We supply tools to contractors who set pipework, pull cables and position machines by hand. They need a small lever chain hoist that one person can carry, hang up and work alone.

1. It lifts, lowers and tensions up to 800 kg. Every unit is proof loaded at 1,000 kg before dispatch and must not yield.
2. At 800 kg the pull on the lever is no more than 350 N, with one hand.
3. Lift is at least 1.5 m. We would like 40 mm of lift for each full turn's worth of lever strokes. If this conflicts with item 2, the pull comes first.
4. The load stays put whenever the lever is let go, with nothing to set. While lifting, it settles back no more than 2 mm. It comes down only as the lever is worked.
5. The lever reaches no more than 280 mm from its pivot, and still gains where it can swing only 35 degrees.
6. With no load, the user can pull the chain through quickly by hand. The lever must not be able to drive while the chain is free.
7. The body, without lever, suspension and hook, is no more than 140 mm across. It is no more than 170 mm deep along the lever's pivot, with every control in its outermost position.
8. Mass is no more than 6.5 kg with chain.
9. It hangs by a closed eye from shackles with pins up to 22 mm. The load hook takes rings up to 22 mm thick and closes by itself. Both swivel.
10. It works outdoors, in dust and rain.
11. We expect 20,000 a year, at a factory cost of no more than 70 euros.

**Design reasoning**

**What 800 kg asks of one hand**

The load is 7,850 N, and 9,810 N at proof. I start with the chain, because it sets the sheave and the sheave sets the torque. A 5.6 x 17 mm hoist chain has two wire sections of 24.6 mm², so it sees 7,850 / 49.2 = 160 MPa. Grade 100 breaks at 1,000 MPa, a factor of about 6. A 7.1 mm chain of lower grade would also carry the load, but weighs 1.6 times as much. On about 1.9 m that adds 0.8 kg and takes the hoist to about 6.7 kg, over the limit.

Four pockets are few, but they keep the torque down. One turn draws 8 x 17 = 136 mm, so the chain pulls at 136 / 2π = 21.6 mm and the sheave sees 170 N m. Five pockets would add a quarter to that.

Now the ratio. For 40 mm a lever turn I need 136 / 40 = 3.4. The lever shaft then carries 50 N m, or 263 N at a hand 190 mm out. Rolling bearings would save some friction, but the cost aim points to plain journals running directly in hardened plates. With those I expect 20 to 40% losses, so 330 to 440 N. Stretching the lever to 280 mm still leaves up to 370 N. The brief puts pull first, so I take 4.8: 35.4 N m on the shaft, 186 N without friction, and an estimated 235 to 310 N with it. The lever ends at 245 mm.

**Fitting the gears round the chain**

A single gear pair is the simplest layout. With 8 and 38 teeth of module 2.5, the axes stand 57.5 mm apart. A 50 mm gear radius on one side and a 37 mm brake cover radius on the other make the body about 145 mm across, which is too wide.

So the lever's pinion runs through the hollow sheave, and two stages bring the drive back to the same axis: 10:24 in module 1.75, then 8:16 in module 2.5. Two second gears, 30 mm either side of the axis, share the torque. One alone would need both face widths doubled, 9 and 13.5 mm more, and the depth would pass 170 mm. Sharing only works if both gears are in time. Each 24-tooth wheel therefore sits on the eight turned-down teeth of its own pinion: three teeth to one, in time in any position. I estimate 510 MPa at the tooth roots at the rating, still to be tested.

The sheave runs in two 4 mm frames, 28 mm apart on four shouldered stay bolts. Two chain guides and a stripper are trapped between the frames. The top pin carries the suspension yoke there too. Its 9.8 mm ends are in double shear at 7,850 / (2 x 75.4) = 52 MPa.

**A brake that the load closes**

The pinion carries a fixed hub and, on a screw thread, the drive nut. Between them lie two friction plates and a ratchet. A load trying to run back screws the nut tighter, and two pawls hold the ratchet.

A single-start thread of 3 mm lead would lock itself, and the user would have to break it loose at every lowering stroke. It would also turn the nut 72 degrees to follow the 0.6 mm that the plates may wear, and the knob leaves it only 60. I use two starts, 6 mm lead on 16 mm: about 7.5 degrees of helix, and 36 degrees for the same wear.

Four starts would run more freely, but leave too little margin. The nut's friction face must outdo the thread. At a friction of 0.2 and a mean radius of 21.35 mm, the face gives 4.3 N mm per newton of clamp. With 12 mm lead the thread, at 0.12, would take about 2.9. That is a factor of 1.5 and no more. Below 2.9 / 21.35 = 0.14 the nut would turn with the pinion and the load would fall, and wet plates may go that low. At 6 mm, where the thread is about to lock itself, it takes 1.9: a factor of 2.3, and still 1.6 at a friction of 0.14. The load falls only below 1.9 / 21.35 = 0.09. The plates still need a compound that stays well above that when wet and dusty. The clamp at the rating is about 35,400 / (4.3 + 1.9) = 5.7 kN.

The price is wear. The nut turns twice as far for each millimetre, so a plate may lose 0.3 mm and not 0.6, and must be changed at 2.7 mm. Beyond that there is little to spare. The cam guide sets the knob's 60 degrees only within 15, so at worst the knob meets the lugs after 45, or 6 x 45 / 360 = 0.75 mm off both plates together. And a plate that has lost more than 0.3 mm to the ratchet bears on the bushing instead. Either can keep the brake from gripping the ratchet, and the load would fall. At the bushing the wear limit has no reserve at all, so before release the bushing must become thinner and the knob's windows longer.

The ratchet has 24 teeth, so the load settles at most 136 / 4.8 / 24 = 1.2 mm. The drive nut has 30 teeth for the lever's select pawl. A short stroke may lose 12 degrees finding a tooth and 1.5 degrees of slack, and must then advance the ratchet by 15. It gains from 28.5 degrees of swing.

**Freeing the chain without freeing the load**

A separate clutch would add another stage. The brake can do the job instead. With the selector in neutral, the user pulls the knob out and turns it anticlockwise. It opens the nut by 70 degrees, drops onto two lugs of a cam guide on the pinion, and holds the brake 1.2 mm open, about 0.3 mm at each of its four rubbing faces. If a load is already hanging, the pinion runs after the nut as the knob is turned, and the brake shuts again before the knob can drop.

The selector's wings do the interlocking. At "up" or "down" a wing stands about 2 mm above the knob's skirt, and the knob needs 5 mm to pass the lugs. With the knob out, the wing meets the skirt's side before the select pawl can engage.

**Making 20,000 a year**

- Frames, ratchet, pawls and bearing plate are blanked from 16MnCr5 and case hardened. In the frames and the bearing plate, webs stay wider than the plate is thick.
- Gear case, brake cover and lever are drawn from 2 mm DC01, with generous radii and holes pierced after drawing. At this volume the tools pay back, and the parts cost little.
- Hook, eye, yokes, hub and drive nut are forged in 42CrMo4, and the sheave in 16MnCr5, with draft on the faces that stay as forged.
- Gears are hobbed. The load gear is separate from the sheave, and the second wheels from their pinions, so that the hob can run out.
- Knob and spring holder are die cast in aluminium; selector and chain guides are investment cast; cam guide and bushing are sintered. The friction plates are pressed from a bakelite-bonded friction compound.
- Chain, nuts, screws, rivets, washers, circlips and split pins are bought.

**Putting it together**

The hook, with its latch fitted, goes into the riveted bottom yoke, and the eye into the screwed top yoke. The brake frame takes pawl shafts, stay bolts, sheave, stripper, guides and suspension, then the gear frame. Load gear, pinion, second gears and case follow. On the other side go hub, plates, ratchet and pawls, then the cover, already joined to the lever's inner plate by a flared ring. Drive nut, lever, cam guide, brake spring, knob, spring holder and selector close the stack. Last, the chain is reeved, the hook block is pinned on, and the hoist is proof loaded.

**Check against the brief**

1. 800 kg, and 1,000 kg without yielding: to be tested. The chain and the top pin have room; the gears and the eye's ring are the most heavily stressed.
2. Pull up to 350 N: to be tested; estimate 235 to 310 N.
3. Lift: met, about 1.7 m. Lift per turn: missed, 28 mm against 40. This is what the light pull costs.
4. Settling: met, 1.2 mm. Holding and controlled lowering: not met yet, because no plate compound is chosen that surely stays above a friction of 0.09 in rain and dust, because a load hung on a free chain runs down (see 6), and because plates worn past 2.7 mm may not grip; to be tested with the new plates.
5. Reach: met, 245 mm. Short swing: met, 28.5 degrees.
6. Free chain: met, and the lever is locked out meanwhile. One weak spot remains: a load hung on while the knob is still out will run down. The user must shut the brake first. People forget, and the lugs can't feel the load, because knob and nut turn with them. So the brake must stay open only while a hand holds a control that doesn't spin, and spring shut when let go; whether it then catches a running load has to be tested.
7. Body: met, 124 mm across the corners. Depth: met, 147 mm over the rivet heads, 153 mm with the knob out.
8. Mass: met, 5.9 kg.
9. Eye: met, 28 mm bore. Hook: met, 25.5 mm past the open latch, which is sprung shut. Both swivel.
10. Dust and rain: not met yet, and to be tested with the new plates. Case and cover shield the works but have no seals, and wet friction faces may still use up the brake's margin.
11. Cost: not costed. Parts, assembly and proof loading must be priced against the 70 euros before release. Pressed shells, plain journals and bought fasteners serve it.

**Open points**

The model below has none of these yet, and all hold up its release:

- brake plates of a compound that still holds in the rain
- a free chain that ends when the hand lets go
- a thinner bushing and longer knob windows, to give the plates a reserve of wear

design.py (build123d, millimetres) builds the pieces and their assembly, and ends with product, the parts list, where each made piece names the folder of its shop programs. Part 1 of 2:

FILE: design.py
"""Lever chain hoist, 0.8 t, with a top eye."""
from math import acos, asin, atan2, cos, degrees, hypot, pi, radians, sin, tan

from build123d import *


# In the body, z runs along the pinion from the floor of the gear case, and +y points to the top pin.
PLAY = 0.2  # of a journal in a punched hole
END_PLAY = 0.3
SLIP = 0.1  # of a machined shaft or hexagon in its hole
CAST_PLAY = 0.5  # round a face left as cast
CHAMFER = 0.5
DRAFT = 6  # forgings
SHEET, PLATE, THICK_PLATE = 2, 4, 5

# Load chain: calibrated hoist chain 5.6 x 17
WIRE, PITCH, LINK_W = 5.6, 17, 18.5
CHAIN_Z = 48
LYING_R = (PITCH + WIRE) / 2 + (PITCH - WIRE) * sin(pi / 4)  # axis to a link that lies in one of the four pockets

# Frames
FRAME_W, FRAME_H, FRAME_SIDE, FRAME_TOP, FRAME_R = 94, 122, 72, 30, 16
GAP = 28  # between the frames
GEAR_FRAME_Z, BRAKE_FRAME_Z = CHAIN_Z - GAP / 2 - PLATE, CHAIN_Z + GAP / 2
DECK_Z = BRAKE_FRAME_Z + PLATE
STAY_X, STAY_Y, STAY_D, STAY_THREAD, STAY_HOLE, STAY_END, WASHER_T = 36, 31, 11, 8, 8.2, 16, 2
STAY_SEAT, STAY_KNURL = 8.4, 8.5  # in the brake frame
DOME_NUT = (13, 6.5, 12.5, 15, 11)  # DIN 1587: flats, hexagon, dome, height, depth of the hole
STAY_R, STAY_ANGLE = hypot(STAY_X, STAY_Y), degrees(atan2(STAY_Y, STAY_X))
TOP_PIN_AT, TOP_PIN_D, TOP_PIN_HOLE = (16, 40), 12, 10
GUIDE_FACE, GUIDE_GROOVE, GUIDE_W, PEG_R, PEG_HOLE = 27.5, 33, 16, 35.5, 6
GUIDE_ANGLES, STRIPPER_ANGLE = (-STAY_ANGLE, 180 - STAY_ANGLE), 180 + STAY_ANGLE
STRIPPER_NOSE, TENON_R, TENON_W = (13, 6), 33.5, 8

# Load sheave
SHEAVE_D, SHEAVE_W, JOURNAL_HOLE, SHEAVE_BORE = 52, GAP - 2 * END_PLAY, 30, 19
NOSE_D, FLUTES, FLUTE_ROOT, FLUTE_R, FLUTE_ROUND = 26, 8, 23, 3, 2  # the spline that carries the load gear
GROOVE_D, GROOVE_W, POCKET_L, POCKET_W, POCKET_FLOOR = 24, 7.5, 26.5, 19.4, LYING_R - WIRE / 2 - 0.15
SHEAVE_ANGLE = 36

# Gears: 10:24 and 8:16, for 28 mm of lift a turn of the lever and about 260 N on it at the rating
# A wheel has three teeth to each of its spline's, so it is in time in every place, and both second gears share the load.
PRESSURE_ANGLE, BACKLASH = 25, 0.15
PINION_GEAR, WHEEL_GEAR = dict(module=1.75, teeth=10, shift=0.2, tip=21.3), dict(module=1.75, teeth=24, shift=-0.05, tip=45.3)
SECOND_GEAR, LOAD_GEAR = dict(module=2.5, teeth=8, shift=0.25, tip=25.6), dict(module=2.5, teeth=16, shift=-0.25, tip=43.7)
CENTRES = SECOND_GEAR["module"] * (SECOND_GEAR["teeth"] + LOAD_GEAR["teeth"]) / 2
WHEEL_Z, WHEEL_W, LOAD_GEAR_W, GEAR_HOLE, SPLINE_D, SPLINE_BORE = SHEET + PLATE + END_PLAY, 9, 13.5, 12, 20.5, 15.5
LOAD_GEAR_Z = GEAR_FRAME_Z - END_PLAY - LOAD_GEAR_W
PINION_NECK, PINION_JOURNAL_Z = 13.5, 47  # the hob runs out over the neck
CASE_W, CASE_L, CASE_R, BEARING_PLATE = 52, 112, 7, (36, 96)
CASE_RIVET_HOLE, CASE_RIVET_SEAT = 3.1, (6, 2)  # between the bearings, sunk in their plate
DIE_R = 3  # between wall and flange of case and cover

# Brake
BRAKE_THREAD, BRAKE_PITCH, BRAKE_STARTS, THREAD_FLANK, CREST_PLAY = 16, 3, 2, 15, 0.25  # ISO 2904 Tr 16 x 6 (P3): at 7.5 degrees it is just short of locking itself
BRAKE_LEAD = BRAKE_STARTS * BRAKE_PITCH
DISC_D, BOSS_D, BUSH_D, LINING_T, HUB_T, HUB_HEX, HUB_SEAT = 52, 33, 38, 3, 5, 16.5, 9
LINING_WEAR = 0.3  # that each friction plate may lose; the drive nut follows both in 36 degrees
HUB_Z = DECK_Z + 1
RATCHET_Z = HUB_Z + HUB_T + LINING_T
NUT_Z = RATCHET_Z + THICK_PLATE + LINING_T
RATCHET_TEETH, RATCHET_TIP, RATCHET_ROOT, ROOT_R, PAWL_ANGLE = 24, 32, 28.5, 1.1, 75
PAWL_AT, PAWL_R, PAWL_SHAFT_D, PAWL_COLLAR_D, PAWL_SHAFT_HOLE = (-10, 41), 9, 8, 14, 9
ANCHOR_AT = (-22.1, 34.5)  # of a pawl spring
CLIP_GROOVE, CLIP_T = (7.6, 0.9), 0.8  # DIN 471 8 x 0.8
NUT_H, NUT_TEETH_H, NUT_GEAR = 26, 9, dict(module=2, teeth=30, shift=0, tip=64, pressure_angle=20)  # the lever takes hold every 12 degrees
NUT_TIP, NUT_STEP = NUT_GEAR["tip"] / 2, 360 / NUT_GEAR["teeth"]
NUT_BOSS_R, RECESS_R, RECESS_H, RIB_W = 11, 24.5, 9, 7
SOCKET_D, SOCKET_H = BOSS_D + 1, 5  # in the drive nut, for the hub's boss
NUT_TOP = NUT_Z + NUT_H
RELEASE, FREE, TAKE_IN = 30, 70, 60  # degrees that the drive nut opens with the knob in and with it out, and may close; the cam guide sets them within 15
CAM_Z, CAM_H, CAM_D, SHAFT_HEX = NUT_TOP + 3, 17, 20, 10
LUG_R, LUG_W, LUG_T, LUG_DROP, LUG_CHAMFER = 16, 6, 3.5, 8, 1.2
COVER_D, COVER_BUMP, COVER_H, COVER_R = 74, (52, 106, 13), 27, 7
RING_BORE, RING_NECK, RING_WAIST, RING_HOLE, RING_RIM, RING_LIP, RING_FLARE = DISC_D + PLAY, 56, 58, 58.6, 62, 1.4, 1

# Lever, drawn along -y
LEVER_Z, LEVER_H, LEVER_R, LEVER_HOLE, LEVER_END = 116, 19.2, 5, 52, 238
HEAD_R, NOSE_R, POST_Y = 37, 10, 46
LEVER_SIDE = [(28.5, -10), (28.5, -75), (16, -135)]
SHANK_H, SHANK_SLOPE = 13, (-95, -130)
INNER_T, INNER_END = 3, -105
INNER_Z = DECK_Z + COVER_H + END_PLAY
POST_D, POST_THREAD, POST_H = 10, 6, LEVER_Z - SHEET - INNER_Z - INNER_T
STAY_WASHER, POST_WASHER = (12.7, 8.1, WASHER_T), (9.9, 6.1, 1.6)  # DIN 7980: outside, inside, thickness
STUD_AT, STUD_D, STUD_THREAD, STUD_END = (15, -80), 9, 5, 9
GRIP_FROM, GRIP_TO, GRIP_WALL, GRIP_SCREW_Y, GRIP_HOLE = -136, -245, 2.5, -180, 5.2
BARREL_L, BARREL_THREAD_L = 19, 10  # of the grip's post, on whose end its screw seats
BANDS, BAND_Y, BAND_PITCH, BAND_W, RIBS, RIB_PITCH, RELIEF = 5, -154.5, 16.4, 4, 7, 3.6, 0.7
LABEL, LABEL_T, LABEL_RIVETS, LABEL_HOLE = [(23, -62.5), (14.5, -117)], 0.5, [(18, -67), (11, -112.5)], 3.1

# Selector
SELECT_Y, THROW, SELECTOR_H, HANDLE_L, HANDLE_W, WING_AT, WING_R, WING_T = -46, 45, 18.5, 31, 8, (12, 6), 3, 7
THUMB_L, THUMB_H, SELECTOR_BOSS, SELECTOR_PIN, SELECTOR_PIN_Z = 12, 2, 14.6, (3, 12), 5
STEM_D, STEM_HEX, STEM_FOOT, STEM_COLLAR, PAD_D = 9, 9, 8, 14, 20
SELECT_PAWL_Z, SELECT_R = INNER_Z + INNER_T + PLATE + 0.2, 10.5
TIP_R, TIP_ROUND, TIP_BACK = 28.8, 0.8, 45  # the point of a tip from the pinion's axis, its radius, and the lean of its back
NOTCH, CREST, HEEL, RAMP_SAG = 13, (3.4, -15), (8.8, -6.4), -0.5  # the pawl's tail: a notch for neutral between two ramps
PLUNGER_Z, PLUNGER_D, PLUNGER_L, PLUNGER_NOSE, PLUNGER_HEAD = SELECT_PAWL_Z + THICK_PLATE / 2, 6, 49, 5, (10, 2.5)
PLUNGER_Y, PLUNGER_TRAVEL, PLUNGER_SEAT = SELECT_Y - 11.6, 4, PLUNGER_NOSE + PLUNGER_HEAD[1]
SEAT_Y, SEAT_L, SEAT_W, SEAT_H, SEAT_T, SEAT_HOLE = -80, 25, 13, 17, 1.5, 6.3
SELECT_SPRING_D, SELECT_SPRING_WIRE, SELECT_SPRING_L = 8.6, 1, PLUNGER_Y - PLUNGER_SEAT - SEAT_Y

# Knob
KNOB_Z, KNOB_TOP, KNOB_R, KNOB_WALL, SKIRT_H, NECK_R, KNOB_BORE = 118, 145, 33, 3, 9, 27, 24.5
LOBES, LOBE_H, SCALLOP_R, VALLEY_R, NECK_SLOPE = 8, 6.5, 10, 28.5, 1.5
DOG_R, DOG_Z, KNOB_FLOOR = (19.5, 23), NUT_TOP - RECESS_H + 0.05, 121.7
PULL, LIFT, CATCH = 6.5, 5, 1  # all the knob's travel, how far it must rise to pass over the lugs, and how far it then drops on them
HOLDER_Z, HOLDER_R, HOLDER_RIM, HOLDER_SEAT, HOLDER_H, HOLDER_LEDGE, HOLDER_WEB = CAM_Z + CAM_H, 24, 2.5, 5.5, 15.5, 12.5, 2.3
DISH_R, HOLDER_FOOT, END_THREAD, PINION_TOP, CENTRE_HOLE = (10.5, 16.5), KNOB_FLOOR + PULL - HOLDER_Z, 8, 145.5, 2
FREE_SPRING_D, FREE_SPRING_WIRE, FREE_SPRING_L = 41.5, 1.6, HOLDER_Z + HOLDER_LEDGE - HOLDER_WEB - KNOB_FLOOR
SPLIT_PIN, SMALL_SPLIT_PIN = 2, 1.6
END_NUT, PIN_NUT = (8, 13, 9.5, 6.5, 2.5), (6, 10, 7.5, 5, 2)  # DIN 935: thread, flats, height, under the slots, slot

# Eye, hook and their yokes: x runs along the shank
SHANK_D, NECK_D, NECK_L, SWIVEL_D, SWIVEL_L, SWIVEL_CONE, SWIVEL_PLAY = 16, 13, 6.5, 19, 8.5, 20, 0.5  # neck and head
YOKE_T, CREST_H, HORN_H, HORN_L = 4.5, 12.5, 19, 8.8
TOP_YOKE_L, EAR_AT, EAR_R, EAR_HOLE, YOKE_BOSS_R, YOKE_SWING = 31, (24.5, 18.5), 5.7, 5.5, 10, 131
EYE_X, EYE_D, EYE_BORE, EYE_T = 30, 47, 28, 10
BLOCK_L, BLOCK_W, BLOCK_RIVETS, RIVET_HOLE, CHAIN_PIN_X, CHAIN_PIN_D, PIN_SEAT = 44, 48, (13, 30, 18), 5.2, 29, 7, 9
CHAIN_PIN_HEAD, CHAIN_PIN_L = (11, 3), 27
BOWL_X, BOWL_R = -51, 18.5
LATCH_AT, LATCH_ANGLE, LATCH_L, LATCH_W, LATCH_T, LATCH_WEB, LATCH_EAR, LATCH_HOLE = (-7, -13.5), 192.5, 33, 19, 1, 5.5, 4.2, 4.1
LATCH_PIVOT = LATCH_HOLE + PLAY
LATCH_OPEN, HOOK_LUG_R, HOOK_LUG_W = 61.6, 4, 4  # the spring straddles the lug
STOPPER, STOPPER_WIRE = (56, 40), 6.5  # passes the least inside width of the chain, 1.2 wires (EN 818-7)
TAG, TAG_T, TAG_HOLE, TAG_WEB, TAG_RING = (100, 50), 0.8, 8, 4, (24, 20, 2.8)  # hole and ring

# Torsion springs as they sit: wire, coil radius, angle wound, rise a turn, and each leg's corners (along, inward, up)
SPRING_BEND = 1.5  # radius at the corners, in wires
PAWL_SPRING = dict(wire=1, radius=8, wound=1104, pitch=1.6, first=[(-11, 0, 0), (-11, 0, -5)], last=[(12.6, 0, 0), (12.6, 0, 6.5)])
BRAKE_SPRING = dict(wire=1.3, radius=18, wound=980.7, pitch=-1.4, first=[(-3.65, 0, 0), (-3.65, 6, 0)], last=[(3.5, 0, 0), (3.5, 0, -9.5)])
LATCH_SPRING = dict(wire=0.9, radius=3.8, wound=1941.4, pitch=-0.92, first=[(-14, 0, 0)], last=[(12.7, 0, 0), (12.7, 0, -2.55)])  # one of its two halves

# Use: newtons on hook and grip; degrees of a stroke, of its lost motion, and of the selector as it rides over a tooth
RATING, HAND_PULL, STROKE, TAKE_UP, RIDE = 7850, 290, 60, 1.5, 10

HEADING, TILT, LEVER_ANGLE, SHAFT_ANGLE, SECOND_ANGLE, YOKE_ANGLE = -129, 23.5, 95, -120.2, 40.5, 29.3
UP = (Align.CENTER, Align.CENTER, Align.MIN)


def polar(radius, angle):
    return Vector(radius * cos(radians(angle)), radius * sin(radians(angle)))


def mirrored(points):
    return [*points, *((-x, y) for x, y in reversed(points))]


def turned(points):
    """A solid of revolution about z, from (radius, z) corners."""
    with BuildPart() as part:
        with BuildSketch(Plane.XZ):
            Polygon(*points, align=None)
        revolve(axis=Axis.Z)
    return part.part


def ring(outer, inner, height):
    with BuildPart() as part:
        Cylinder(outer / 2, height, align=UP)
        Hole(inner / 2)
    return part.part


def blanked(outline, thickness):
    with BuildPart() as part:
        extrude(outline, thickness, dir=(0, 0, 1))
    return part.part


def drafted(outline, height, angle=DRAFT, edge=0):
    """An outline raised from z = 0 with leaning walls, and a round top edge."""
    with BuildPart() as part:
        extrude(outline, height, dir=(0, 0, 1))
        draft([f for f in part.faces() if abs(f.normal_at().Z) < 0.1], Plane.XY, angle)
        if edge:
            fillet(part.edges().group_by(Axis.Z)[-1], edge)
    return part.part


def stays():
    return GridLocations(2 * STAY_X, 2 * STAY_Y, 2, 2)


# ---- Frames and what lies between them

def frame_outline():
    with BuildSketch() as sketch:
        Polygon(*mirrored([(FRAME_TOP / 2, -FRAME_H / 2), (FRAME_W / 2, -FRAME_SIDE / 2), (FRAME_W / 2, FRAME_SIDE / 2), (FRAME_TOP / 2, FRAME_H / 2)]), align=None)
        fillet(sketch.vertices(), FRAME_R)
    return sketch.sketch


def frame_sketch(stay_hole):
    with BuildSketch() as sketch:
        add(frame_outline())
        Circle(JOURNAL_HOLE / 2, mode=Mode.SUBTRACT)
        with stays():
            Circle(stay_hole / 2, mode=Mode.SUBTRACT)
        with Locations(TOP_PIN_AT):
            Circle(TOP_PIN_HOLE / 2, mode=Mode.SUBTRACT)
        with Locations(*(polar(PEG_R, angle) for angle in GUIDE_ANGLES)):
            Circle(PEG_HOLE / 2, mode=Mode.SUBTRACT)
        with PolarLocations(TENON_R, 1, STRIPPER_ANGLE):
            RectangleRounded(TENON_W + 1, PLATE + PLAY, 0.5, mode=Mode.SUBTRACT)
    return sketch.sketch


def make_gear_frame():
    with BuildPart() as frame:
        add(blanked(frame_sketch(STAY_HOLE), PLATE))
        with PolarLocations(CENTRES, 2, 90):
            Hole(GEAR_HOLE / 2)
    return frame.part


def make_brake_frame():
    with BuildPart() as frame:
        add(blanked(frame_sketch(STAY_SEAT), PLATE))
        with PolarLocations(0, 2):
            with Locations(PAWL_AT):
                Hole(PAWL_SHAFT_HOLE / 2)
            with Locations(ANCHOR_AT):
                Hole(PLATE / 2)
    return frame.part


def make_stay_bolt():
    with BuildPart() as bolt:
        Cylinder(STAY_D / 2, GAP)
        Cylinder(STAY_THREAD / 2, GAP + 2 * STAY_END)
        with Locations((0, 0, GAP / 2)):  # knurled, and pressed into the brake frame
            Cylinder(STAY_KNURL / 2, PLATE - END_PLAY, align=UP)
        chamfer(bolt.edges().filter_by(GeomType.CIRCLE).filter_by(lambda e: abs(e.center().Z) > GAP), CHAMFER)
    return bolt.part


def make_top_pin():
    with BuildPart() as pin:
        Cylinder((TOP_PIN_D - PLAY) / 2, GAP - END_PLAY)
        Cylinder((TOP_PIN_HOLE - PLAY) / 2, GAP + 2 * PLATE - 2 * END_PLAY)
        chamfer(pin.edges().filter_by(GeomType.CIRCLE).filter_by(lambda e: abs(e.center().Z) > GAP / 2), CHAMFER)
    return pin.part


def make_chain_guide():
    """Its face and groove curve round the stay bolt, so that a link slides on and off without catching."""
    with BuildPart() as guide:
        with BuildSketch() as plan:
            Rectangle(STAY_R - 2, GUIDE_W, align=(Align.MIN, Align.CENTER))
            with Locations((STAY_R, 0)):
                Circle(STAY_R - GUIDE_FACE, mode=Mode.INTERSECT)
            fillet([v for v in plan.vertices() if abs(v.Y) > 1], 2)
            with Locations((STAY_R, 0)):
                Circle((STAY_D + CAST_PLAY) / 2, mode=Mode.SUBTRACT)
        extrude(amount=(GAP - CAST_PLAY) / 2, both=True)
        with BuildSketch(Plane.XZ):  # for the standing links
            with Locations((GUIDE_FACE, 0)):
                RectangleRounded(2 * (GUIDE_GROOVE - GUIDE_FACE), GROOVE_W + 1, 2)
        revolve(axis=Axis((STAY_R, 0, 0), (0, 0, 1)), mode=Mode.SUBTRACT)
        for side in (1, -1):
            with Locations((PEG_R, 0, side * GAP / 2)):
                Cylinder((PEG_HOLE - CAST_PLAY) / 2, 2 * (PLATE - END_PLAY))
    return guide.part


def make_stripper():
    heel, back, tenon = GUIDE_FACE, STAY_R - STAY_D / 2 - 0.5, (TENON_R - TENON_W / 2, TENON_R + TENON_W / 2)
    nose, shoulder, end = STRIPPER_NOSE[1] / 2, (GAP - END_PLAY) / 2, GAP / 2 + PLATE - END_PLAY
    side = [(STRIPPER_NOSE[0], nose), (heel, nose), (heel, shoulder), (tenon[0], shoulder), (tenon[0], end), (tenon[1], end), (tenon[1], shoulder), (back, shoulder)]
    with BuildSketch() as sketch:
        Polygon(*((x, -y) for x, y in side), *reversed(side), align=None)
        fillet([v for v in sketch.vertices() if abs(v.Y) < nose + 1], 2)
        fillet([v for v in sketch.vertices() if abs(v.Y) > shoulder - 1], 0.6)
    return blanked(sketch.sketch, PLATE)


def sheave_pockets():
    """Four pockets for the lying links; their ends lean so that each tooth has nearly parallel flanks."""
    depth = SHEAVE_D / 2 - POCKET_FLOOR + 2
    with BuildPart() as pocket:
        for rise in (0, depth):
            with BuildSketch(Plane.YZ.offset(POCKET_FLOOR + rise)):
                SlotOverall(POCKET_L + 2 * rise * tan(radians(45 + DRAFT)), POCKET_W + 2 * rise * tan(radians(1.4 * DRAFT)))
        loft()
    return [Rot(0, 0, 90 * i) * pocket.part for i in range(4)]


FLUTE_ANGLE = 180 / LOAD_GEAR["teeth"]


def sheave_spline():
    """Round flutes with round edges; in the load gear, each corner lies under a tooth, whichever face is up."""
    with BuildSketch() as sketch:
        Circle(NOSE_D / 2)
        with PolarLocations(FLUTE_ROOT / 2 + FLUTE_R, FLUTES, FLUTE_ANGLE):
            Circle(FLUTE_R, mode=Mode.SUBTRACT)
        fillet(sketch.vertices(), FLUTE_ROUND)
    return sketch.sketch


def load_gear_bore():
    return offset(sheave_spline(), BACKLASH / 2, mode=Mode.PRIVATE)


SHEAVE_STEPS = [z - CHAIN_Z for z in (LOAD_GEAR_Z, GEAR_FRAME_Z - END_PLAY, HUB_Z - END_PLAY)]


def make_load_sheave():
    nose_end, journal_end, top = SHEAVE_STEPS
    with BuildPart() as sheave:
        Cylinder(SHEAVE_D / 2, SHEAVE_W)
        add(Pos(0, 0, -GROOVE_W / 2) * ring(SHEAVE_D + 2, GROOVE_D, GROOVE_W), mode=Mode.SUBTRACT)
        for pocket in sheave_pockets():
            add(pocket, mode=Mode.SUBTRACT)
        with BuildSketch(Plane.XY.offset(journal_end)):
            Circle((JOURNAL_HOLE - PLAY) / 2)
        extrude(amount=-journal_end - SHEAVE_W / 2)
        with BuildSketch(Plane.XY.offset(SHEAVE_W / 2)):
            Circle((JOURNAL_HOLE - PLAY) / 2)
        extrude(amount=top - SHEAVE_W / 2)
        with BuildSketch(Plane.XY.offset(nose_end)):
            add(sheave_spline())
        extrude(amount=LOAD_GEAR_W)
        Hole(SHEAVE_BORE / 2)
    return sheave.part


# ---- Gearing

def half_tooth(r, module, teeth, shift, tip, pressure_angle=PRESSURE_ANGLE, backlash=BACKLASH):
    """Degrees from the middle of a tooth to its flank, at radius r."""
    pitch_r, alpha = module * teeth / 2, radians(pressure_angle)
    involute = lambda angle: tan(angle) - angle
    return degrees((module * (pi / 2 + 2 * shift * tan(alpha)) - backlash) / (2 * pitch_r) + involute(alpha) - involute(acos(pitch_r * cos(alpha) / r)))


def gear_outline(module, teeth, shift, tip, pressure_angle=PRESSURE_ANGLE, backlash=BACKLASH):
    """Involute teeth, the first on +x."""
    half = lambda r: half_tooth(r, module, teeth, shift, tip, pressure_angle, backlash)
    base, top, root = module * teeth / 2 * cos(radians(pressure_angle)), tip / 2, module * (teeth / 2 - 1.25 + shift)
    foot = max(base + 0.02, root + 0.35 * module)
    radii = [foot + (top - foot) * i / 5 for i in range(6)]
    step = 360 / teeth
    with BuildSketch() as sketch:
        with BuildLine():
            for angle in (step * i for i in range(teeth)):
                for side in (-1, 1):
                    Spline(*(polar(r, angle + side * half(r)) for r in radii))
                ThreePointArc(*(polar(top, angle + side * half(top)) for side in (-1, 0, 1)))
                ThreePointArc(polar(foot, angle + half(foot)), polar(root, angle + step / 2), polar(foot, angle + step - half(foot)))
        make_face()
    return sketch.sketch

def spline_outline(backlash):
    """The second pinion's own teeth, turned down, carry its wheel."""
    with BuildSketch() as sketch:
        add(gear_outline(**SECOND_GEAR, backlash=backlash))
        Circle((SPLINE_D - backlash) / 2, mode=Mode.INTERSECT)
    return sketch.sketch


def thread_width(d, backlash):
    """Of the screw's ridge at diameter d, along the axis."""
    return BRAKE_PITCH / 2 - (d - BRAKE_THREAD + BRAKE_PITCH / 2) * tan(radians(THREAD_FLANK)) - backlash

def brake_screw(minor, major, backlash, start, end):
    """The brake thread from z = start to end; carried on, a ridge would pass +x at z = 0."""
    step, middle = 360 / BRAKE_STARTS, (minor + major) / 2
    half = lambda d: 180 * thread_width(d, backlash) / BRAKE_LEAD
    with BuildSketch(Plane.XY.offset(start)) as section:
        with BuildLine():
            for angle in (360 * start / BRAKE_LEAD + step * i for i in range(BRAKE_STARTS)):
                for side in (-1, 1):
                    ThreePointArc(*(polar(d / 2, angle + side * half(d)) for d in (minor, middle, major)))
                ThreePointArc(*(polar(major / 2, angle + side * half(major)) for side in (-1, 0, 1)))
                ThreePointArc(*(polar(minor / 2, angle + a) for a in (half(minor), step / 2, step - half(minor))))
        make_face()
    return Solid.extrude_linear_with_rotation(section.sketch.face(), (0, 0, start), (0, 0, end - start), 360 * (end - start) / BRAKE_LEAD)


PINION_HEAD_Z, PINION_FOOT_Z, THREAD_Z = LOAD_GEAR_Z - END_PLAY, SHEET + END_PLAY, NUT_Z + 2
THREAD_CORE, NUT_BORE, NUT_THREAD = BRAKE_THREAD - BRAKE_PITCH - 2 * CREST_PLAY, BRAKE_THREAD - BRAKE_PITCH, BRAKE_THREAD + 2 * CREST_PLAY
HEX_TOP, SPLIT_PIN_Z = HOLDER_Z + HOLDER_SEAT - 2, HOLDER_Z + HOLDER_SEAT + END_NUT[3] + 1.9
RELIEF_D = THREAD_CORE - 0.1
# diameter and z along the pinion's shaft, from its teeth to the brake thread
PINION_SHAFT = [(PINION_NECK, PINION_HEAD_Z), (PINION_NECK, PINION_JOURNAL_Z - 6), (SHEAVE_BORE - PLAY, PINION_JOURNAL_Z), (SHEAVE_BORE - PLAY, HUB_Z + HUB_SEAT - 1),
                (RELIEF_D, HUB_Z + HUB_SEAT + 3), (RELIEF_D, THREAD_Z)]


def thread_blank(d):
    """Diameter and z along the brake thread, with both ends chamfered at 45 degrees."""
    return [(RELIEF_D, THREAD_Z), (d, THREAD_Z + (d - RELIEF_D) / 2), (d, CAM_Z - (d - NUT_BORE) / 2), (NUT_BORE, CAM_Z)]


def shaft_of(corners):
    return turned([(0, corners[0][1]), *((d / 2, z) for d, z in corners), (0, corners[-1][1])])


def make_pinion():
    with BuildPart() as pinion:
        for diameter, start, end in ((GEAR_HOLE - PLAY, PINION_FOOT_Z, WHEEL_Z), (END_THREAD, CAM_Z, PINION_TOP)):
            with Locations((0, 0, start)):
                Cylinder(diameter / 2, end - start, align=UP)
        chamfer(pinion.edges().group_by(Axis.Z)[0] + pinion.edges().group_by(Axis.Z)[-1], CHAMFER)
        add(Pos(0, 0, WHEEL_Z) * blanked(gear_outline(**PINION_GEAR), PINION_HEAD_Z - WHEEL_Z))
        add(shaft_of(PINION_SHAFT))
        with BuildSketch(Plane.XY.offset(HUB_Z)):  # flats for the brake hub
            Circle(SHEAVE_BORE)
            RegularPolygon((HUB_HEX - SLIP) / 2, 6, major_radius=False, mode=Mode.SUBTRACT)
        extrude(amount=HUB_SEAT + 3, mode=Mode.SUBTRACT)
        add(brake_screw(THREAD_CORE, BRAKE_THREAD, BACKLASH, THREAD_Z - 1, CAM_Z + 1) & shaft_of(thread_blank(BRAKE_THREAD + 1)))
        with BuildSketch(Plane.XY.offset(CAM_Z)):
            RegularPolygon((SHAFT_HEX - SLIP) / 2, 6, major_radius=False)
        extrude(amount=HEX_TOP - CAM_Z)
        with Locations((0, 0, PINION_TOP - CENTRE_HOLE / 2)):
            Cone(0, CENTRE_HOLE / 2 * tan(radians(30)), CENTRE_HOLE / 2, align=UP, mode=Mode.SUBTRACT)
        with Locations(Location((0, 0, SPLIT_PIN_Z), (0, 90, 0))):
            Hole(SPLIT_PIN / 2)
    return pinion.part


def make_second_pinion():  # its wheel is a piece of its own, so that the hob can run out
    with BuildPart() as pinion:
        with Locations((0, 0, PINION_FOOT_Z - WHEEL_Z)):
            Cylinder((GEAR_HOLE - PLAY) / 2, GEAR_FRAME_Z + PLATE - END_PLAY - PINION_FOOT_Z, align=UP)
        chamfer(pinion.edges().filter_by(GeomType.CIRCLE), CHAMFER)
        add(blanked(spline_outline(BACKLASH), WHEEL_W))
        add(Pos(0, 0, WHEEL_W) * blanked(gear_outline(**SECOND_GEAR), GEAR_FRAME_Z - END_PLAY - WHEEL_Z - WHEEL_W))
    return pinion.part


def make_second_wheel():
    with BuildSketch() as sketch:
        add(gear_outline(**WHEEL_GEAR))
        add(spline_outline(0), mode=Mode.SUBTRACT)
        Circle(SPLINE_BORE / 2, mode=Mode.SUBTRACT)
    return blanked(sketch.sketch, WHEEL_W)


def make_load_gear():
    with BuildSketch() as sketch:
        add(gear_outline(**LOAD_GEAR))
        add(load_gear_bore(), mode=Mode.SUBTRACT)
    return blanked(sketch.sketch, LOAD_GEAR_W)


def dome(plan, height, radius, inset):
    """The outside (inset 0) or inside (inset SHEET) of a drawn cup, standing on a slab; z = 0 is the face that seats."""
    with BuildPart() as part:
        with BuildSketch():
            add(plan)
            if inset:
                offset(amount=-inset)
        extrude(amount=height - inset)
        fillet(part.edges().group_by(Axis.Z)[-1], radius - inset)
        with Locations((0, 0, SHEET - inset - 10)):
            Box(2 * FRAME_W, 2 * FRAME_H, 10, align=UP)
        fillet([e for e in part.edges().filter_by_position(Axis.Z, SHEET - inset - 0.1, SHEET - inset + 0.1) if e.center().length < FRAME_H * 0.7], DIE_R + inset)
    return part.part


def case_dome(inset):
    with BuildSketch() as plan:
        SlotOverall(CASE_L, CASE_W, rotation=90)
    return dome(plan.sketch, GEAR_FRAME_Z, CASE_R, inset)


def cover_dome(inset):
    with BuildSketch() as plan:
        Circle(COVER_D / 2)
        RectangleRounded(*COVER_BUMP)
        fillet([v for v in plan.vertices() if abs(hypot(v.X, v.Y) - COVER_D / 2) < 0.01 and abs(v.Y) > 1], 12)
    return dome(plan.sketch, COVER_H, COVER_R, inset)


def drawn_cup(form):
    with BuildPart() as cup:
        add(form(0))
        add(form(SHEET), mode=Mode.SUBTRACT)
        extrude(frame_outline(), 2 * GEAR_FRAME_Z, both=True, mode=Mode.INTERSECT)
        with stays():
            Hole(STAY_HOLE / 2)
    return cup.part


def case_rivets():
    return GridLocations(0, CENTRES, 1, 2)


def make_gear_case():
    with BuildPart() as case:
        add(drawn_cup(case_dome))
        with case_rivets():
            Hole(CASE_RIVET_HOLE / 2)
    return case.part


def make_brake_cover():
    with BuildPart() as cover:
        add(drawn_cup(cover_dome))
        Hole(RING_HOLE / 2)
    return cover.part


def make_bearing_plate():
    with BuildPart() as plate:
        with BuildSketch():
            SlotOverall(BEARING_PLATE[1], BEARING_PLATE[0], rotation=90)
        extrude(amount=PLATE)
        with GridLocations(0, CENTRES, 1, 3):
            Hole(GEAR_HOLE / 2)
        with Locations((0, 0, PLATE)), case_rivets():
            CounterBoreHole(CASE_RIVET_HOLE / 2, CASE_RIVET_SEAT[0] / 2, CASE_RIVET_SEAT[1])
    return plate.part


# ---- Brake

HUB_H = NUT_Z + SOCKET_H / 2 - HUB_Z


def make_brake_hub():
    with BuildPart() as hub:
        Cylinder(DISC_D / 2, HUB_T, align=UP)
        Cylinder((BOSS_D - SLIP) / 2, HUB_H, align=UP)
        chamfer(hub.edges().group_by(Axis.Z)[-1], CHAMFER)
        with BuildSketch():
            RegularPolygon(HUB_HEX / 2, 6, major_radius=False)
        extrude(amount=HUB_H, mode=Mode.SUBTRACT)
    return hub.part


def make_friction_plate():
    return ring(DISC_D, BOSS_D + 0.4, LINING_T)


def make_bushing():
    return ring(BUSH_D - PLAY, BOSS_D + SLIP, THICK_PLATE - 2 * LINING_WEAR)


def make_ratchet():
    step = 360 / RATCHET_TEETH
    with BuildSketch() as sketch:
        Polygon(*(polar(r, step * i + a) for i in range(RATCHET_TEETH) for r, a in ((RATCHET_TIP, -2), (RATCHET_TIP, 0), (RATCHET_ROOT, 0), (RATCHET_ROOT, 3.2))), align=None)
        fillet([v for v in sketch.vertices() if hypot(v.X, v.Y) < RATCHET_ROOT + 0.1], ROOT_R)
        Circle(BUSH_D / 2, mode=Mode.SUBTRACT)
    return blanked(sketch.sketch, THICK_PLATE)


def make_pawl():
    pivot = Vector(PAWL_AT)
    beak = [polar(RATCHET_TIP + 0.6, PAWL_ANGLE + 13), polar(RATCHET_ROOT + 0.05, PAWL_ANGLE + 2.6), polar(RATCHET_ROOT + 0.05, PAWL_ANGLE + 0.05), polar(RATCHET_TIP + 2, PAWL_ANGLE + 0.05)]
    with BuildSketch() as sketch:
        Polygon((0, 0), polar(PAWL_R - 0.5, -55), *(p - pivot for p in beak), polar(PAWL_R, 46), align=None)
        fillet(sketch.vertices().sort_by_distance(beak[2] - pivot)[0], ROOT_R + 0.1)
        fillet(sketch.vertices().sort_by_distance(beak[3] - pivot)[0], 2)
        Circle(PAWL_R)
        Circle((PAWL_SHAFT_D + PLAY) / 2, mode=Mode.SUBTRACT)
    return blanked(sketch.sketch, THICK_PLATE)


PAWL_COLLAR_H, STAKE_HEAD = RATCHET_Z - DECK_Z - 0.1, (12, 1.2)
CLIP_Z = PAWL_COLLAR_H + THICK_PLATE + END_PLAY
PAWL_SHAFT_TOP = CLIP_Z + 2.5


def make_pawl_shaft():
    with BuildPart() as shaft:
        Cylinder(PAWL_COLLAR_D / 2, PAWL_COLLAR_H, align=UP)
        Cylinder(PAWL_SHAFT_D / 2, PAWL_SHAFT_TOP, align=UP)
        add(Pos(0, 0, CLIP_Z) * ring(PAWL_COLLAR_D, CLIP_GROOVE[0], CLIP_GROOVE[1]), mode=Mode.SUBTRACT)
        with Locations((0, 0, -PLATE)):
            Cylinder(PAWL_SHAFT_HOLE / 2, PLATE, align=UP)
        with Locations((0, 0, -PLATE - STAKE_HEAD[1])):
            Cylinder(STAKE_HEAD[0] / 2, STAKE_HEAD[1], align=UP)
    return shaft.part


def spring_legs(wire, radius, wound, pitch, first, last):
    """The corners of both legs, each from the coil outward. The coil starts on +x and runs anticlockwise."""
    legs = []
    for angle, corners in ((0, first), (wound, last)):
        root = polar(radius, angle) + (0, 0, pitch * angle / 360)
        legs.append([root, *(root + polar(along, angle + 90) - polar(inward, angle) + (0, 0, up) for along, inward, up in corners)])
    return legs


def torsion_spring(wire, radius, wound, pitch, first, last):
    rise = pitch * wound / 360
    with BuildPart() as spring:
        add(Pos(0, 0, min(rise, 0) - wire / 2 - 0.02) * ring(2 * radius + wire + 0.04, 2 * radius - wire - 0.04, abs(rise) + wire + 0.04))
        for leg in spring_legs(wire, radius, wound, pitch, first, last):
            with BuildLine() as path:
                FilletPolyline(*leg, radius=SPRING_BEND * wire) if len(leg) > 2 else Line(*leg)
            with BuildSketch(Plane(leg[0], z_dir=leg[1] - leg[0])):
                Circle(wire / 2)
            sweep(path=path.line)
    return spring.part


PAWL_SPRING_PLACE = Location((*PAWL_AT, DECK_Z + 1.8), (0, 0, -91.6))


def make_pawl_spring():
    return torsion_spring(**PAWL_SPRING)


def make_brake_spring():
    return torsion_spring(**BRAKE_SPRING)


def nut_recess():
    """A bay with one rib, on which the knob's dog, the cam guide's lug and the brake spring bear."""
    with BuildPart() as bay:
        with BuildSketch(Plane.XY.offset(NUT_H)) as plan:
            Circle(RECESS_R)
            Circle(NUT_BOSS_R, mode=Mode.SUBTRACT)
            Rectangle(NUT_TIP, RIB_W, align=(Align.MIN, Align.CENTER), mode=Mode.SUBTRACT)
            fillet(plan.vertices(), 2)
        extrude(amount=-RECESS_H, taper=DRAFT)
    return bay.part


NUT_SCREW = Location((0, 0, -NUT_Z), (0, 0, SHAFT_ANGLE))  # the pinion, seen from the drive nut


def make_drive_nut():
    with BuildPart() as nut:
        Cylinder(DISC_D / 2, NUT_H, align=UP)
        add(Location((0, 0, NUT_H - NUT_TEETH_H), (0, 0, NUT_STEP / 2)) * blanked(gear_outline(**NUT_GEAR), NUT_TEETH_H))
        add(nut_recess(), mode=Mode.SUBTRACT)
        Cylinder(SOCKET_D / 2, SOCKET_H, align=UP, mode=Mode.SUBTRACT)
        add(NUT_SCREW * brake_screw(NUT_BORE, NUT_THREAD, 0, NUT_Z + SOCKET_H - 1, NUT_TOP + 1), mode=Mode.SUBTRACT)
    return nut.part


LUG_TOP = KNOB_FLOOR - KNOB_WALL + LIFT - CAM_Z
RIB_Y = RIB_W / 2 + (NUT_TOP + BRAKE_LEAD * FREE / 360 - CAM_Z + LUG_DROP) * tan(radians(DRAFT)) + 0.05  # where the lug meets it
LUG_ANGLE = FREE + degrees(asin(RIB_Y / (LUG_R - LUG_T)) + asin(LUG_W / 2 / (LUG_R - LUG_T)))


def lugs(top, radius):
    """A bar along x; its top edges are chamfered at 45 degrees, down to a narrow land."""
    side, land = LUG_W / 2, top - LUG_CHAMFER
    with BuildPart() as bar:
        with BuildSketch(Plane.YZ):
            Polygon(*mirrored([(side, top - 2 * CAM_H), (side, land), (side - 0.2, land), (side - 0.2 - LUG_CHAMFER, top)]), align=None)
        extrude(amount=KNOB_R, both=True)
        Cylinder(radius, 4 * CAM_H, mode=Mode.INTERSECT)
    return bar.part


def make_cam_guide():
    """Two lugs stand in the knob's windows, and carry the knob when it is out; one reaches down to the drive nut's rib."""
    with BuildPart() as guide:
        Cylinder(LUG_R + 1, CAM_H, align=UP)
        add(Pos(0, 0, -LUG_DROP) * ring(2 * LUG_R + 2, 2 * (LUG_R - LUG_T), LUG_DROP) & Box(KNOB_R, KNOB_R, KNOB_R, align=(Align.MIN, Align.CENTER, Align.CENTER), mode=Mode.PRIVATE))
        add(lugs(LUG_TOP, LUG_R), mode=Mode.INTERSECT)
        Cylinder(CAM_D / 2, CAM_H, align=UP)
        with BuildSketch():  # twelve points, to set the release in steps of 30 degrees
            for angle in (0, 30):
                RegularPolygon(SHAFT_HEX / 2, 6, major_radius=False, rotation=SHAFT_ANGLE - LUG_ANGLE + angle)
        extrude(amount=CAM_H, mode=Mode.SUBTRACT)
    return guide.part


# ---- Knob

def make_knob():
    """Its dogs turn the drive nut. Pulled out and turned anticlockwise, it drops onto the cam guide's lugs and holds the brake open for free chaining."""
    top, floor, dogs, lean = KNOB_TOP - KNOB_Z, KNOB_FLOOR - KNOB_Z, DOG_Z - KNOB_Z, 0.4
    under, shoulder, bore, lobes = floor - KNOB_WALL, SKIRT_H - KNOB_WALL, CAM_D / 2 + PLAY, top - LOBE_H - NECK_SLOPE
    with BuildPart() as knob:
        with BuildSketch(mode=Mode.PRIVATE) as star:
            Circle(KNOB_R)
            with PolarLocations(VALLEY_R + SCALLOP_R, LOBES):
                Circle(SCALLOP_R, mode=Mode.SUBTRACT)
            fillet(star.vertices(), 3)
        add(Pos(0, 0, lobes) * drafted(star.sketch, top - lobes, 2, 1))
        add(turned([(NECK_R - 1, lobes), (NECK_R, lobes), (KNOB_R, lobes + NECK_SLOPE), (KNOB_R + 1, top + 1), (NECK_R - 1, top + 1)]), mode=Mode.INTERSECT)
        with BuildSketch(Plane.XZ) as section:
            Polygon((bore, floor), (bore + 0.1, under), (DOG_R[0], under), (DOG_R[0] + lean, dogs), (DOG_R[1] - lean, dogs), (DOG_R[1], under),
                    (NECK_R - lean, under), (NECK_R, shoulder), (KNOB_R - KNOB_WALL - lean, shoulder), (KNOB_R - KNOB_WALL, 0), (KNOB_R, 0),
                    (KNOB_R - lean, SKIRT_H - NECK_SLOPE), (NECK_R, SKIRT_H), (NECK_R, top), (KNOB_BORE + lean, top), (KNOB_BORE - 0.2, floor), align=None)
            fillet(section.vertices().sort_by_distance((KNOB_R, SKIRT_H))[0], KNOB_WALL)
            fillet([v for v in section.vertices() if under - 0.01 < v.Y < shoulder + 0.01 and bore + 1 < v.X < KNOB_R - KNOB_WALL], 0.8)
            fillet(section.vertices().sort_by_distance((NECK_R, SKIRT_H))[0], 1)
        revolve(axis=Axis.Z)
        with BuildSketch(Plane.YZ):  # straddles the drive nut's rib
            with Locations((0, dogs - 1)):
                Trapezoid(RIB_W + 3.2, RECESS_H + 2, 90 - DRAFT, align=(Align.CENTER, Align.MIN))
        extrude(amount=KNOB_R, mode=Mode.SUBTRACT)
        with BuildSketch(Plane.XY.offset(under)) as windows:
            first, last, side = LUG_ANGLE - RELEASE, LUG_ANGLE + TAKE_IN, LUG_W / 2 + SLIP
            with PolarLocations(0, 2):
                Polygon(polar(side, first - 90), polar(side, first - 90) + polar(KNOB_R, first), polar(side, last + 90) + polar(KNOB_R, last), polar(side, last + 90), align=None)
            Circle(LUG_R + CAST_PLAY, mode=Mode.INTERSECT)
            fillet([v for v in windows.vertices() if hypot(v.X, v.Y) > LUG_R], 0.5)
        extrude(amount=KNOB_WALL, mode=Mode.SUBTRACT)
        add(Rot(0, 0, LUG_ANGLE - FREE) * lugs(under + CATCH, LUG_R + CAST_PLAY), mode=Mode.SUBTRACT)
    return knob.part


def make_free_chain_spring():
    return ring(FREE_SPRING_D, FREE_SPRING_D - 2 * FREE_SPRING_WIRE, FREE_SPRING_L)


def make_spring_holder():
    """Its ledge lies lower than the split pin, which goes in from the side."""
    rim, ledge, web = HOLDER_R - HOLDER_RIM, HOLDER_LEDGE, HOLDER_LEDGE - HOLDER_WEB
    with BuildPart() as holder:
        with BuildSketch(Plane.XZ) as section:
            Polygon((0, 0), (CAM_D / 2 + 1.5, 0), (DISH_R[1] + 1.8, web), (rim - 0.2, web), (rim + 0.2, HOLDER_FOOT), (HOLDER_R, HOLDER_FOOT), (HOLDER_R - 0.3, HOLDER_H),
                    (rim + 0.2, HOLDER_H), (rim, ledge), (DISH_R[1], ledge), (DISH_R[0], HOLDER_SEAT), (0, HOLDER_SEAT), align=None)
            fillet([v for v in section.vertices() if v.Y > 1 and v.X > 1], 0.5)
        revolve(axis=Axis.Z)
        with BuildSketch(mode=Mode.PRIVATE) as lug:
            RectangleRounded(5.6, 7, 1)
        with PolarLocations(rim - 1.5, 3):
            add(Pos(0, 0, ledge - 0.5) * drafted(lug.sketch, HOLDER_H - ledge + 0.3, 5))
        with BuildSketch():
            RegularPolygon(SHAFT_HEX / 2 + 0.05, 6, major_radius=False)
        extrude(amount=HOLDER_SEAT, taper=-1.5, mode=Mode.SUBTRACT)
    return holder.part


# ---- Lever

def lever_outline(end):
    with BuildSketch() as sketch:
        Polygon(*mirrored([(LEVER_SIDE[-1][0], end), *reversed(LEVER_SIDE)]), align=None)
        Circle(HEAD_R)
        nose = polar(NOSE_R, 90 - degrees(acos((HEAD_R - NOSE_R) / POST_Y))) + (0, POST_Y)
        Polygon(*mirrored([(HEAD_R - 6, 10), (nose.X, nose.Y)]), align=None)
        with Locations((0, POST_Y)):
            Circle(NOSE_R)
        fillet([v for v in sketch.vertices() if end + 1 < v.Y < POST_Y - NOSE_R and abs(v.Y) > 1], 25)
    return sketch.sketch


def lever_form(inset):
    """The outside (inset 0) or inside (inset SHEET) of the pressed shell; z = 0 is its face."""
    with BuildPart() as form:
        with BuildSketch(Plane.XY.offset(-inset)):
            add(lever_outline(-LEVER_END - 20))
            if inset:
                offset(amount=-inset)
        extrude(amount=-LEVER_H - 10)
        fillet(form.edges().group_by(Axis.Z)[-1].filter_by(lambda e: e.center().Y > -LEVER_END - 10), LEVER_R - inset)
    return form.part


LEVER_HOLES = [(0, 0, LEVER_HOLE), (0, POST_Y, 6.6), (0, SELECT_Y, STEM_D + 0.3), (0, GRIP_SCREW_Y, GRIP_HOLE), *((x, y, LABEL_HOLE) for x, y in mirrored(LABEL_RIVETS))]

def make_lever():
    with BuildPart() as lever:
        add(lever_form(0))
        add(lever_form(SHEET), mode=Mode.SUBTRACT)
        with BuildSketch(Plane.YZ):
            Polygon((-LEVER_END, 1), (-LEVER_END, -SHANK_H), (SHANK_SLOPE[1], -SHANK_H), (SHANK_SLOPE[0], -LEVER_H), (2 * POST_Y, -LEVER_H), (2 * POST_Y, 1), align=None)
        extrude(amount=2 * HEAD_R, both=True, mode=Mode.INTERSECT)
        for x, y, diameter in LEVER_HOLES:
            with Locations((x, y)):
                Hole(diameter / 2)
    return lever.part


def make_inner_plate():
    with BuildSketch() as sketch:
        add(lever_outline(-LEVER_END))
        with Locations((0, INNER_END)):
            Rectangle(2 * HEAD_R, LEVER_END, align=(Align.CENTER, Align.MAX), mode=Mode.SUBTRACT)
        fillet(sketch.vertices().group_by(Axis.Y)[0], 8)
        Circle(RING_NECK / 2, mode=Mode.SUBTRACT)
        with Locations((0, SELECT_Y)):
            Circle(STEM_FOOT / 2, mode=Mode.SUBTRACT)
        with Locations(*mirrored([STUD_AT])):
            Circle(STUD_THREAD / 2 + 0.25, mode=Mode.SUBTRACT)
    return blanked(sketch.sketch, INNER_T)


RING_SHOULDER = SHEET + 2 * END_PLAY


def make_lever_ring():
    """Flared over the inner plate, whose underside is z = 0. It carries the lever on the drive nut, and its rim keeps it loosely on the brake cover."""
    with BuildPart() as part:
        for diameter, start, height in ((RING_RIM, -RING_SHOULDER - RING_LIP, RING_LIP), (RING_WAIST, -RING_SHOULDER, RING_SHOULDER), (RING_NECK, 0, INNER_T), (RING_WAIST, INNER_T, RING_FLARE)):
            add(Pos(0, 0, start) * ring(diameter, RING_BORE, height))
    return part.part


def make_lever_post():
    return ring(POST_D, POST_THREAD, POST_H)


def make_lever_stud():
    with BuildPart() as stud:
        Cylinder(STUD_D / 2, POST_H, align=UP)
        with Locations((0, 0, -STUD_END)):
            Cylinder(STUD_THREAD / 2, STUD_END, align=UP)
        chamfer(stud.edges().group_by(Axis.Z)[0], CHAMFER)
    return stud.part


def make_pawl_pad():
    return ring(PAD_D, STEM_FOOT, PLATE)


def make_nameplate():
    with BuildSketch() as sketch:
        Polygon(*mirrored(LABEL[::-1]), align=None)
        fillet(sketch.vertices(), 3.5)
        with Locations(*mirrored(LABEL_RIVETS)):
            Circle(LABEL_HOLE / 2, mode=Mode.SUBTRACT)
    return blanked(sketch.sketch, LABEL_T)


SHANK_W = 2 * LEVER_SIDE[-1][0]
GRIP_W, GRIP_H, GRIP_R, BULB, BULB_L = SHANK_W + 2 * GRIP_WALL, SHANK_H + 2 * GRIP_WALL, 5, 3.8, 10


def grip_core(start):
    with BuildPart() as core:
        with BuildSketch(Plane.XZ.offset(-start)) as section:
            Rectangle(SHANK_W, SHANK_H)
            fillet(section.vertices().group_by(Axis.Y)[-1], LEVER_R)
        extrude(amount=LEVER_END + start)
    return core.part


def grip_band(start, length, proud, edge=0):
    with BuildPart() as band:
        with BuildSketch(Plane.XZ.offset(-start)):
            RectangleRounded(GRIP_W + 2 * proud, GRIP_H + 2 * proud, GRIP_R + proud)
        extrude(amount=length)
        if edge:
            fillet(band.edges().filter_by(Plane.XZ), edge)
    return band.part


def grip_body():
    with BuildPart() as body:
        with BuildSketch(Plane.XZ.offset(2 - GRIP_FROM)):
            RectangleRounded(GRIP_W, GRIP_H, GRIP_R)
            with GridLocations(RIB_PITCH, 0, RIBS, 1):
                Rectangle(RIB_PITCH - 1.1, GRIP_H + 2 * RELIEF - 0.2)
        extrude(amount=GRIP_FROM - GRIP_TO - BULB_L + 2)
        add([grip_band(GRIP_FROM, 4, 2.2, 1.2), grip_band(GRIP_TO + BULB_L, BULB_L, BULB, 4.5),
             *(grip_band(BAND_Y + BAND_W / 2 - i * BAND_PITCH, BAND_W, RELIEF) for i in range(BANDS))])
    return body.part


def make_grip():
    with BuildPart() as grip:
        add(grip_body())
        add(grip_core(GRIP_FROM), mode=Mode.SUBTRACT)
        with Locations((0, GRIP_SCREW_Y)):
            Hole(GRIP_HOLE / 2)
    return grip.part


def make_selector():
    with BuildPart() as selector:
        with BuildSketch(Plane.XY.offset(SELECTOR_H)) as wings:
            Polygon(*mirrored([(HANDLE_W / 2, -HANDLE_L), (HANDLE_W / 2, -7), (WING_AT[0] + 3 * WING_R, WING_AT[1] + WING_R)]), align=None)
            fillet(wings.vertices().group_by(Axis.Y)[1], 10)
            fillet(wings.vertices().group_by(Axis.Y)[-1] + wings.vertices().group_by(Axis.Y)[0], WING_R)
        extrude(amount=-SELECTOR_H + 3)
        fillet(selector.edges().group_by(Axis.Z)[-1], 2)
        with BuildSketch(Plane.XY.offset(SELECTOR_H - WING_T)):  # the wings pass over the knob's skirt; while the knob is out, they meet it and keep the pawl clear
            with Locations((0, -9)):
                Rectangle(4 * HANDLE_L, HANDLE_L, align=(Align.CENTER, Align.MIN))
            Rectangle(HANDLE_W, 2 * HANDLE_L, align=(Align.CENTER, Align.MAX), mode=Mode.SUBTRACT)
        extrude(amount=-SELECTOR_H, mode=Mode.SUBTRACT)
        with BuildSketch(mode=Mode.PRIVATE) as thumb:  # the handle's raised end
            with Locations((0, THUMB_L / 2 - HANDLE_L + 0.1)):
                RectangleRounded(HANDLE_W - 0.2, THUMB_L, WING_R)
        add(Pos(0, 0, SELECTOR_H - 3) * drafted(thumb.sketch, THUMB_H + 3, 2, 2))
        Cylinder(SELECTOR_BOSS / 2, SELECTOR_H - 2.5, align=UP)
        Hole(STEM_D / 2)
        with Locations(Location((0, 0, SELECTOR_PIN_Z), (0, 90, 0))):
            Hole(SELECTOR_PIN[0] / 2)
    return selector.part


STEM_STEPS = [INNER_Z + 0.2, SELECT_PAWL_Z, SELECT_PAWL_Z + THICK_PLATE + END_PLAY, LEVER_Z - SHEET - END_PLAY, LEVER_Z + END_PLAY + SELECTOR_H + 0.3]
STEM_PIN_Z = LEVER_Z + END_PLAY + SELECTOR_PIN_Z


def make_selector_stem():
    foot, hexagon, collar, shank, top = STEM_STEPS
    with BuildPart() as stem:
        for diameter, start, end in ((STEM_FOOT - PLAY, foot, hexagon), (STEM_COLLAR, collar, shank), (STEM_D - SLIP, shank, top)):
            with Locations((0, 0, start)):
                Cylinder(diameter / 2, end - start, align=UP)
        chamfer(stem.edges().group_by(Axis.Z)[0] + stem.edges().group_by(Axis.Z)[-1], CHAMFER)
        with BuildSketch(Plane.XY.offset(hexagon)):
            RegularPolygon((STEM_HEX - SLIP) / 2, 6, major_radius=False)
        extrude(amount=collar - hexagon)
        with Locations(Location((0, 0, STEM_PIN_Z), (0, 90, 0))):
            Hole(SELECTOR_PIN[0] / 2)
    return stem.part


def select_tip():
    """The corners of the left tip, from its root over back, point and driving face. Its back rests on one tooth of the drive nut, and it drives the next."""
    nut = Rot(0, 0, THROW) * Pos(0, -SELECT_Y) * Rot(0, 0, -90 - 1.5 * NUT_STEP)  # x runs out through the gap between them
    tooth = polar(NUT_TIP + 0.03, NUT_STEP / 2 - half_tooth(NUT_TIP, **NUT_GEAR))
    apex = tooth - polar((tooth.X - TIP_R) / cos(radians(TIP_BACK)), TIP_BACK)
    return [(nut * Pos(p)).position for p in (apex + polar(13, TIP_BACK), apex, apex + polar(8, -NUT_GEAR["pressure_angle"]))]


def make_select_pawl():
    root, apex, face = select_tip()
    with BuildSketch() as sketch:
        with BuildLine() as side:
            Polyline((0, 0), root, apex, face, (-HEEL[0], HEEL[1]))
            SagittaArc((-HEEL[0], HEEL[1]), (-CREST[0], CREST[1]), RAMP_SAG)
            Polyline((-CREST[0], CREST[1]), (0, -NOTCH), (0, 0))
        make_face()
        for corner, radius in ((apex, TIP_ROUND), (face, 3), ((-HEEL[0], HEEL[1]), 2), ((-CREST[0], CREST[1]), 0.8)):
            fillet(sketch.vertices().sort_by_distance(corner)[0], radius)
        mirror(about=Plane.YZ)
        Circle(SELECT_R)
        fillet([v for v in sketch.vertices() if abs(hypot(v.X, v.Y) - SELECT_R) < 0.01 and v.Y > 0 or abs(v.X) < 0.01 and v.Y < 0], ROOT_R)
        RegularPolygon((STEM_HEX + SLIP) / 2, 6, major_radius=False, mode=Mode.SUBTRACT)
        fillet([v for v in sketch.vertices() if hypot(v.X, v.Y) < STEM_HEX], 0.5)
    return blanked(sketch.sketch, THICK_PLATE)


def make_spring_shaft():
    nose = PLUNGER_NOSE / 2
    with BuildPart() as shaft:
        with Locations((0, 0, nose)):
            Sphere(nose)
            Cylinder(nose, nose, align=UP)
        with Locations((0, 0, PLUNGER_NOSE)):
            Cylinder(PLUNGER_HEAD[0] / 2, PLUNGER_HEAD[1], align=UP)
            Cylinder(PLUNGER_D / 2, PLUNGER_L - PLUNGER_NOSE, align=UP)
        chamfer(shaft.edges().group_by(Axis.Z)[-1], CHAMFER)
    return shaft.part


def make_select_spring():
    return ring(SELECT_SPRING_D, SELECT_SPRING_D - 2 * SELECT_SPRING_WIRE, SELECT_SPRING_L)


def channel(width, height, thickness, length):
    """A bent U along y, its web on z = 0."""
    with BuildPart() as part:
        with BuildSketch(Plane.XZ):
            RectangleRounded(width, 2 * height, 2 * thickness, align=(Align.CENTER, Align.MIN))
            offset(amount=-thickness, mode=Mode.SUBTRACT)
            Rectangle(width, height, align=(Align.CENTER, Align.MIN), mode=Mode.INTERSECT)
        extrude(amount=length / 2, both=True)
    return part.part


def make_spring_seat():
    with BuildPart() as seat:
        add(channel(SEAT_L, SEAT_H, SEAT_T, SEAT_W))
        with Locations(Location((0, 0, LEVER_Z - SHEET - PLUNGER_Z), (0, 90, 0))):
            Hole(SEAT_HOLE / 2)
    return seat.part


# ---- Eye, hook and yokes

def swivel(play):
    """Neck and head along +x from the yoke's face; with play, their room in the yoke."""
    neck, head, lean = NECK_D / 2 + play, SWIVEL_D / 2 + play, tan(radians(SWIVEL_CONE))
    end = NECK_L + SWIVEL_L + 2 * play
    with BuildPart() as part:
        with BuildSketch() as section:
            Polygon((-3, 0), (-3, neck), (NECK_L - 0.4 * play, neck), (NECK_L - 0.4 * play + (head - neck) * lean, head), (end - head * lean, head), (end, 0), align=None)
            fillet([v for v in section.vertices() if v.X > 0 and v.Y > 0], 1)
        revolve(axis=Axis.X)
    return part.part


def shank():
    with BuildPart() as part:
        add(swivel(0))
        with BuildSketch():
            Polygon((-5, 0), (-4, SHANK_D / 2 - 1), (-2.5, SHANK_D / 2 + 0.4), (-1.3, SHANK_D / 2 + 0.4), (-0.9, NECK_D / 2 - 1), (-0.9, 0), align=None)
        revolve(axis=Axis.X)
    return part.part
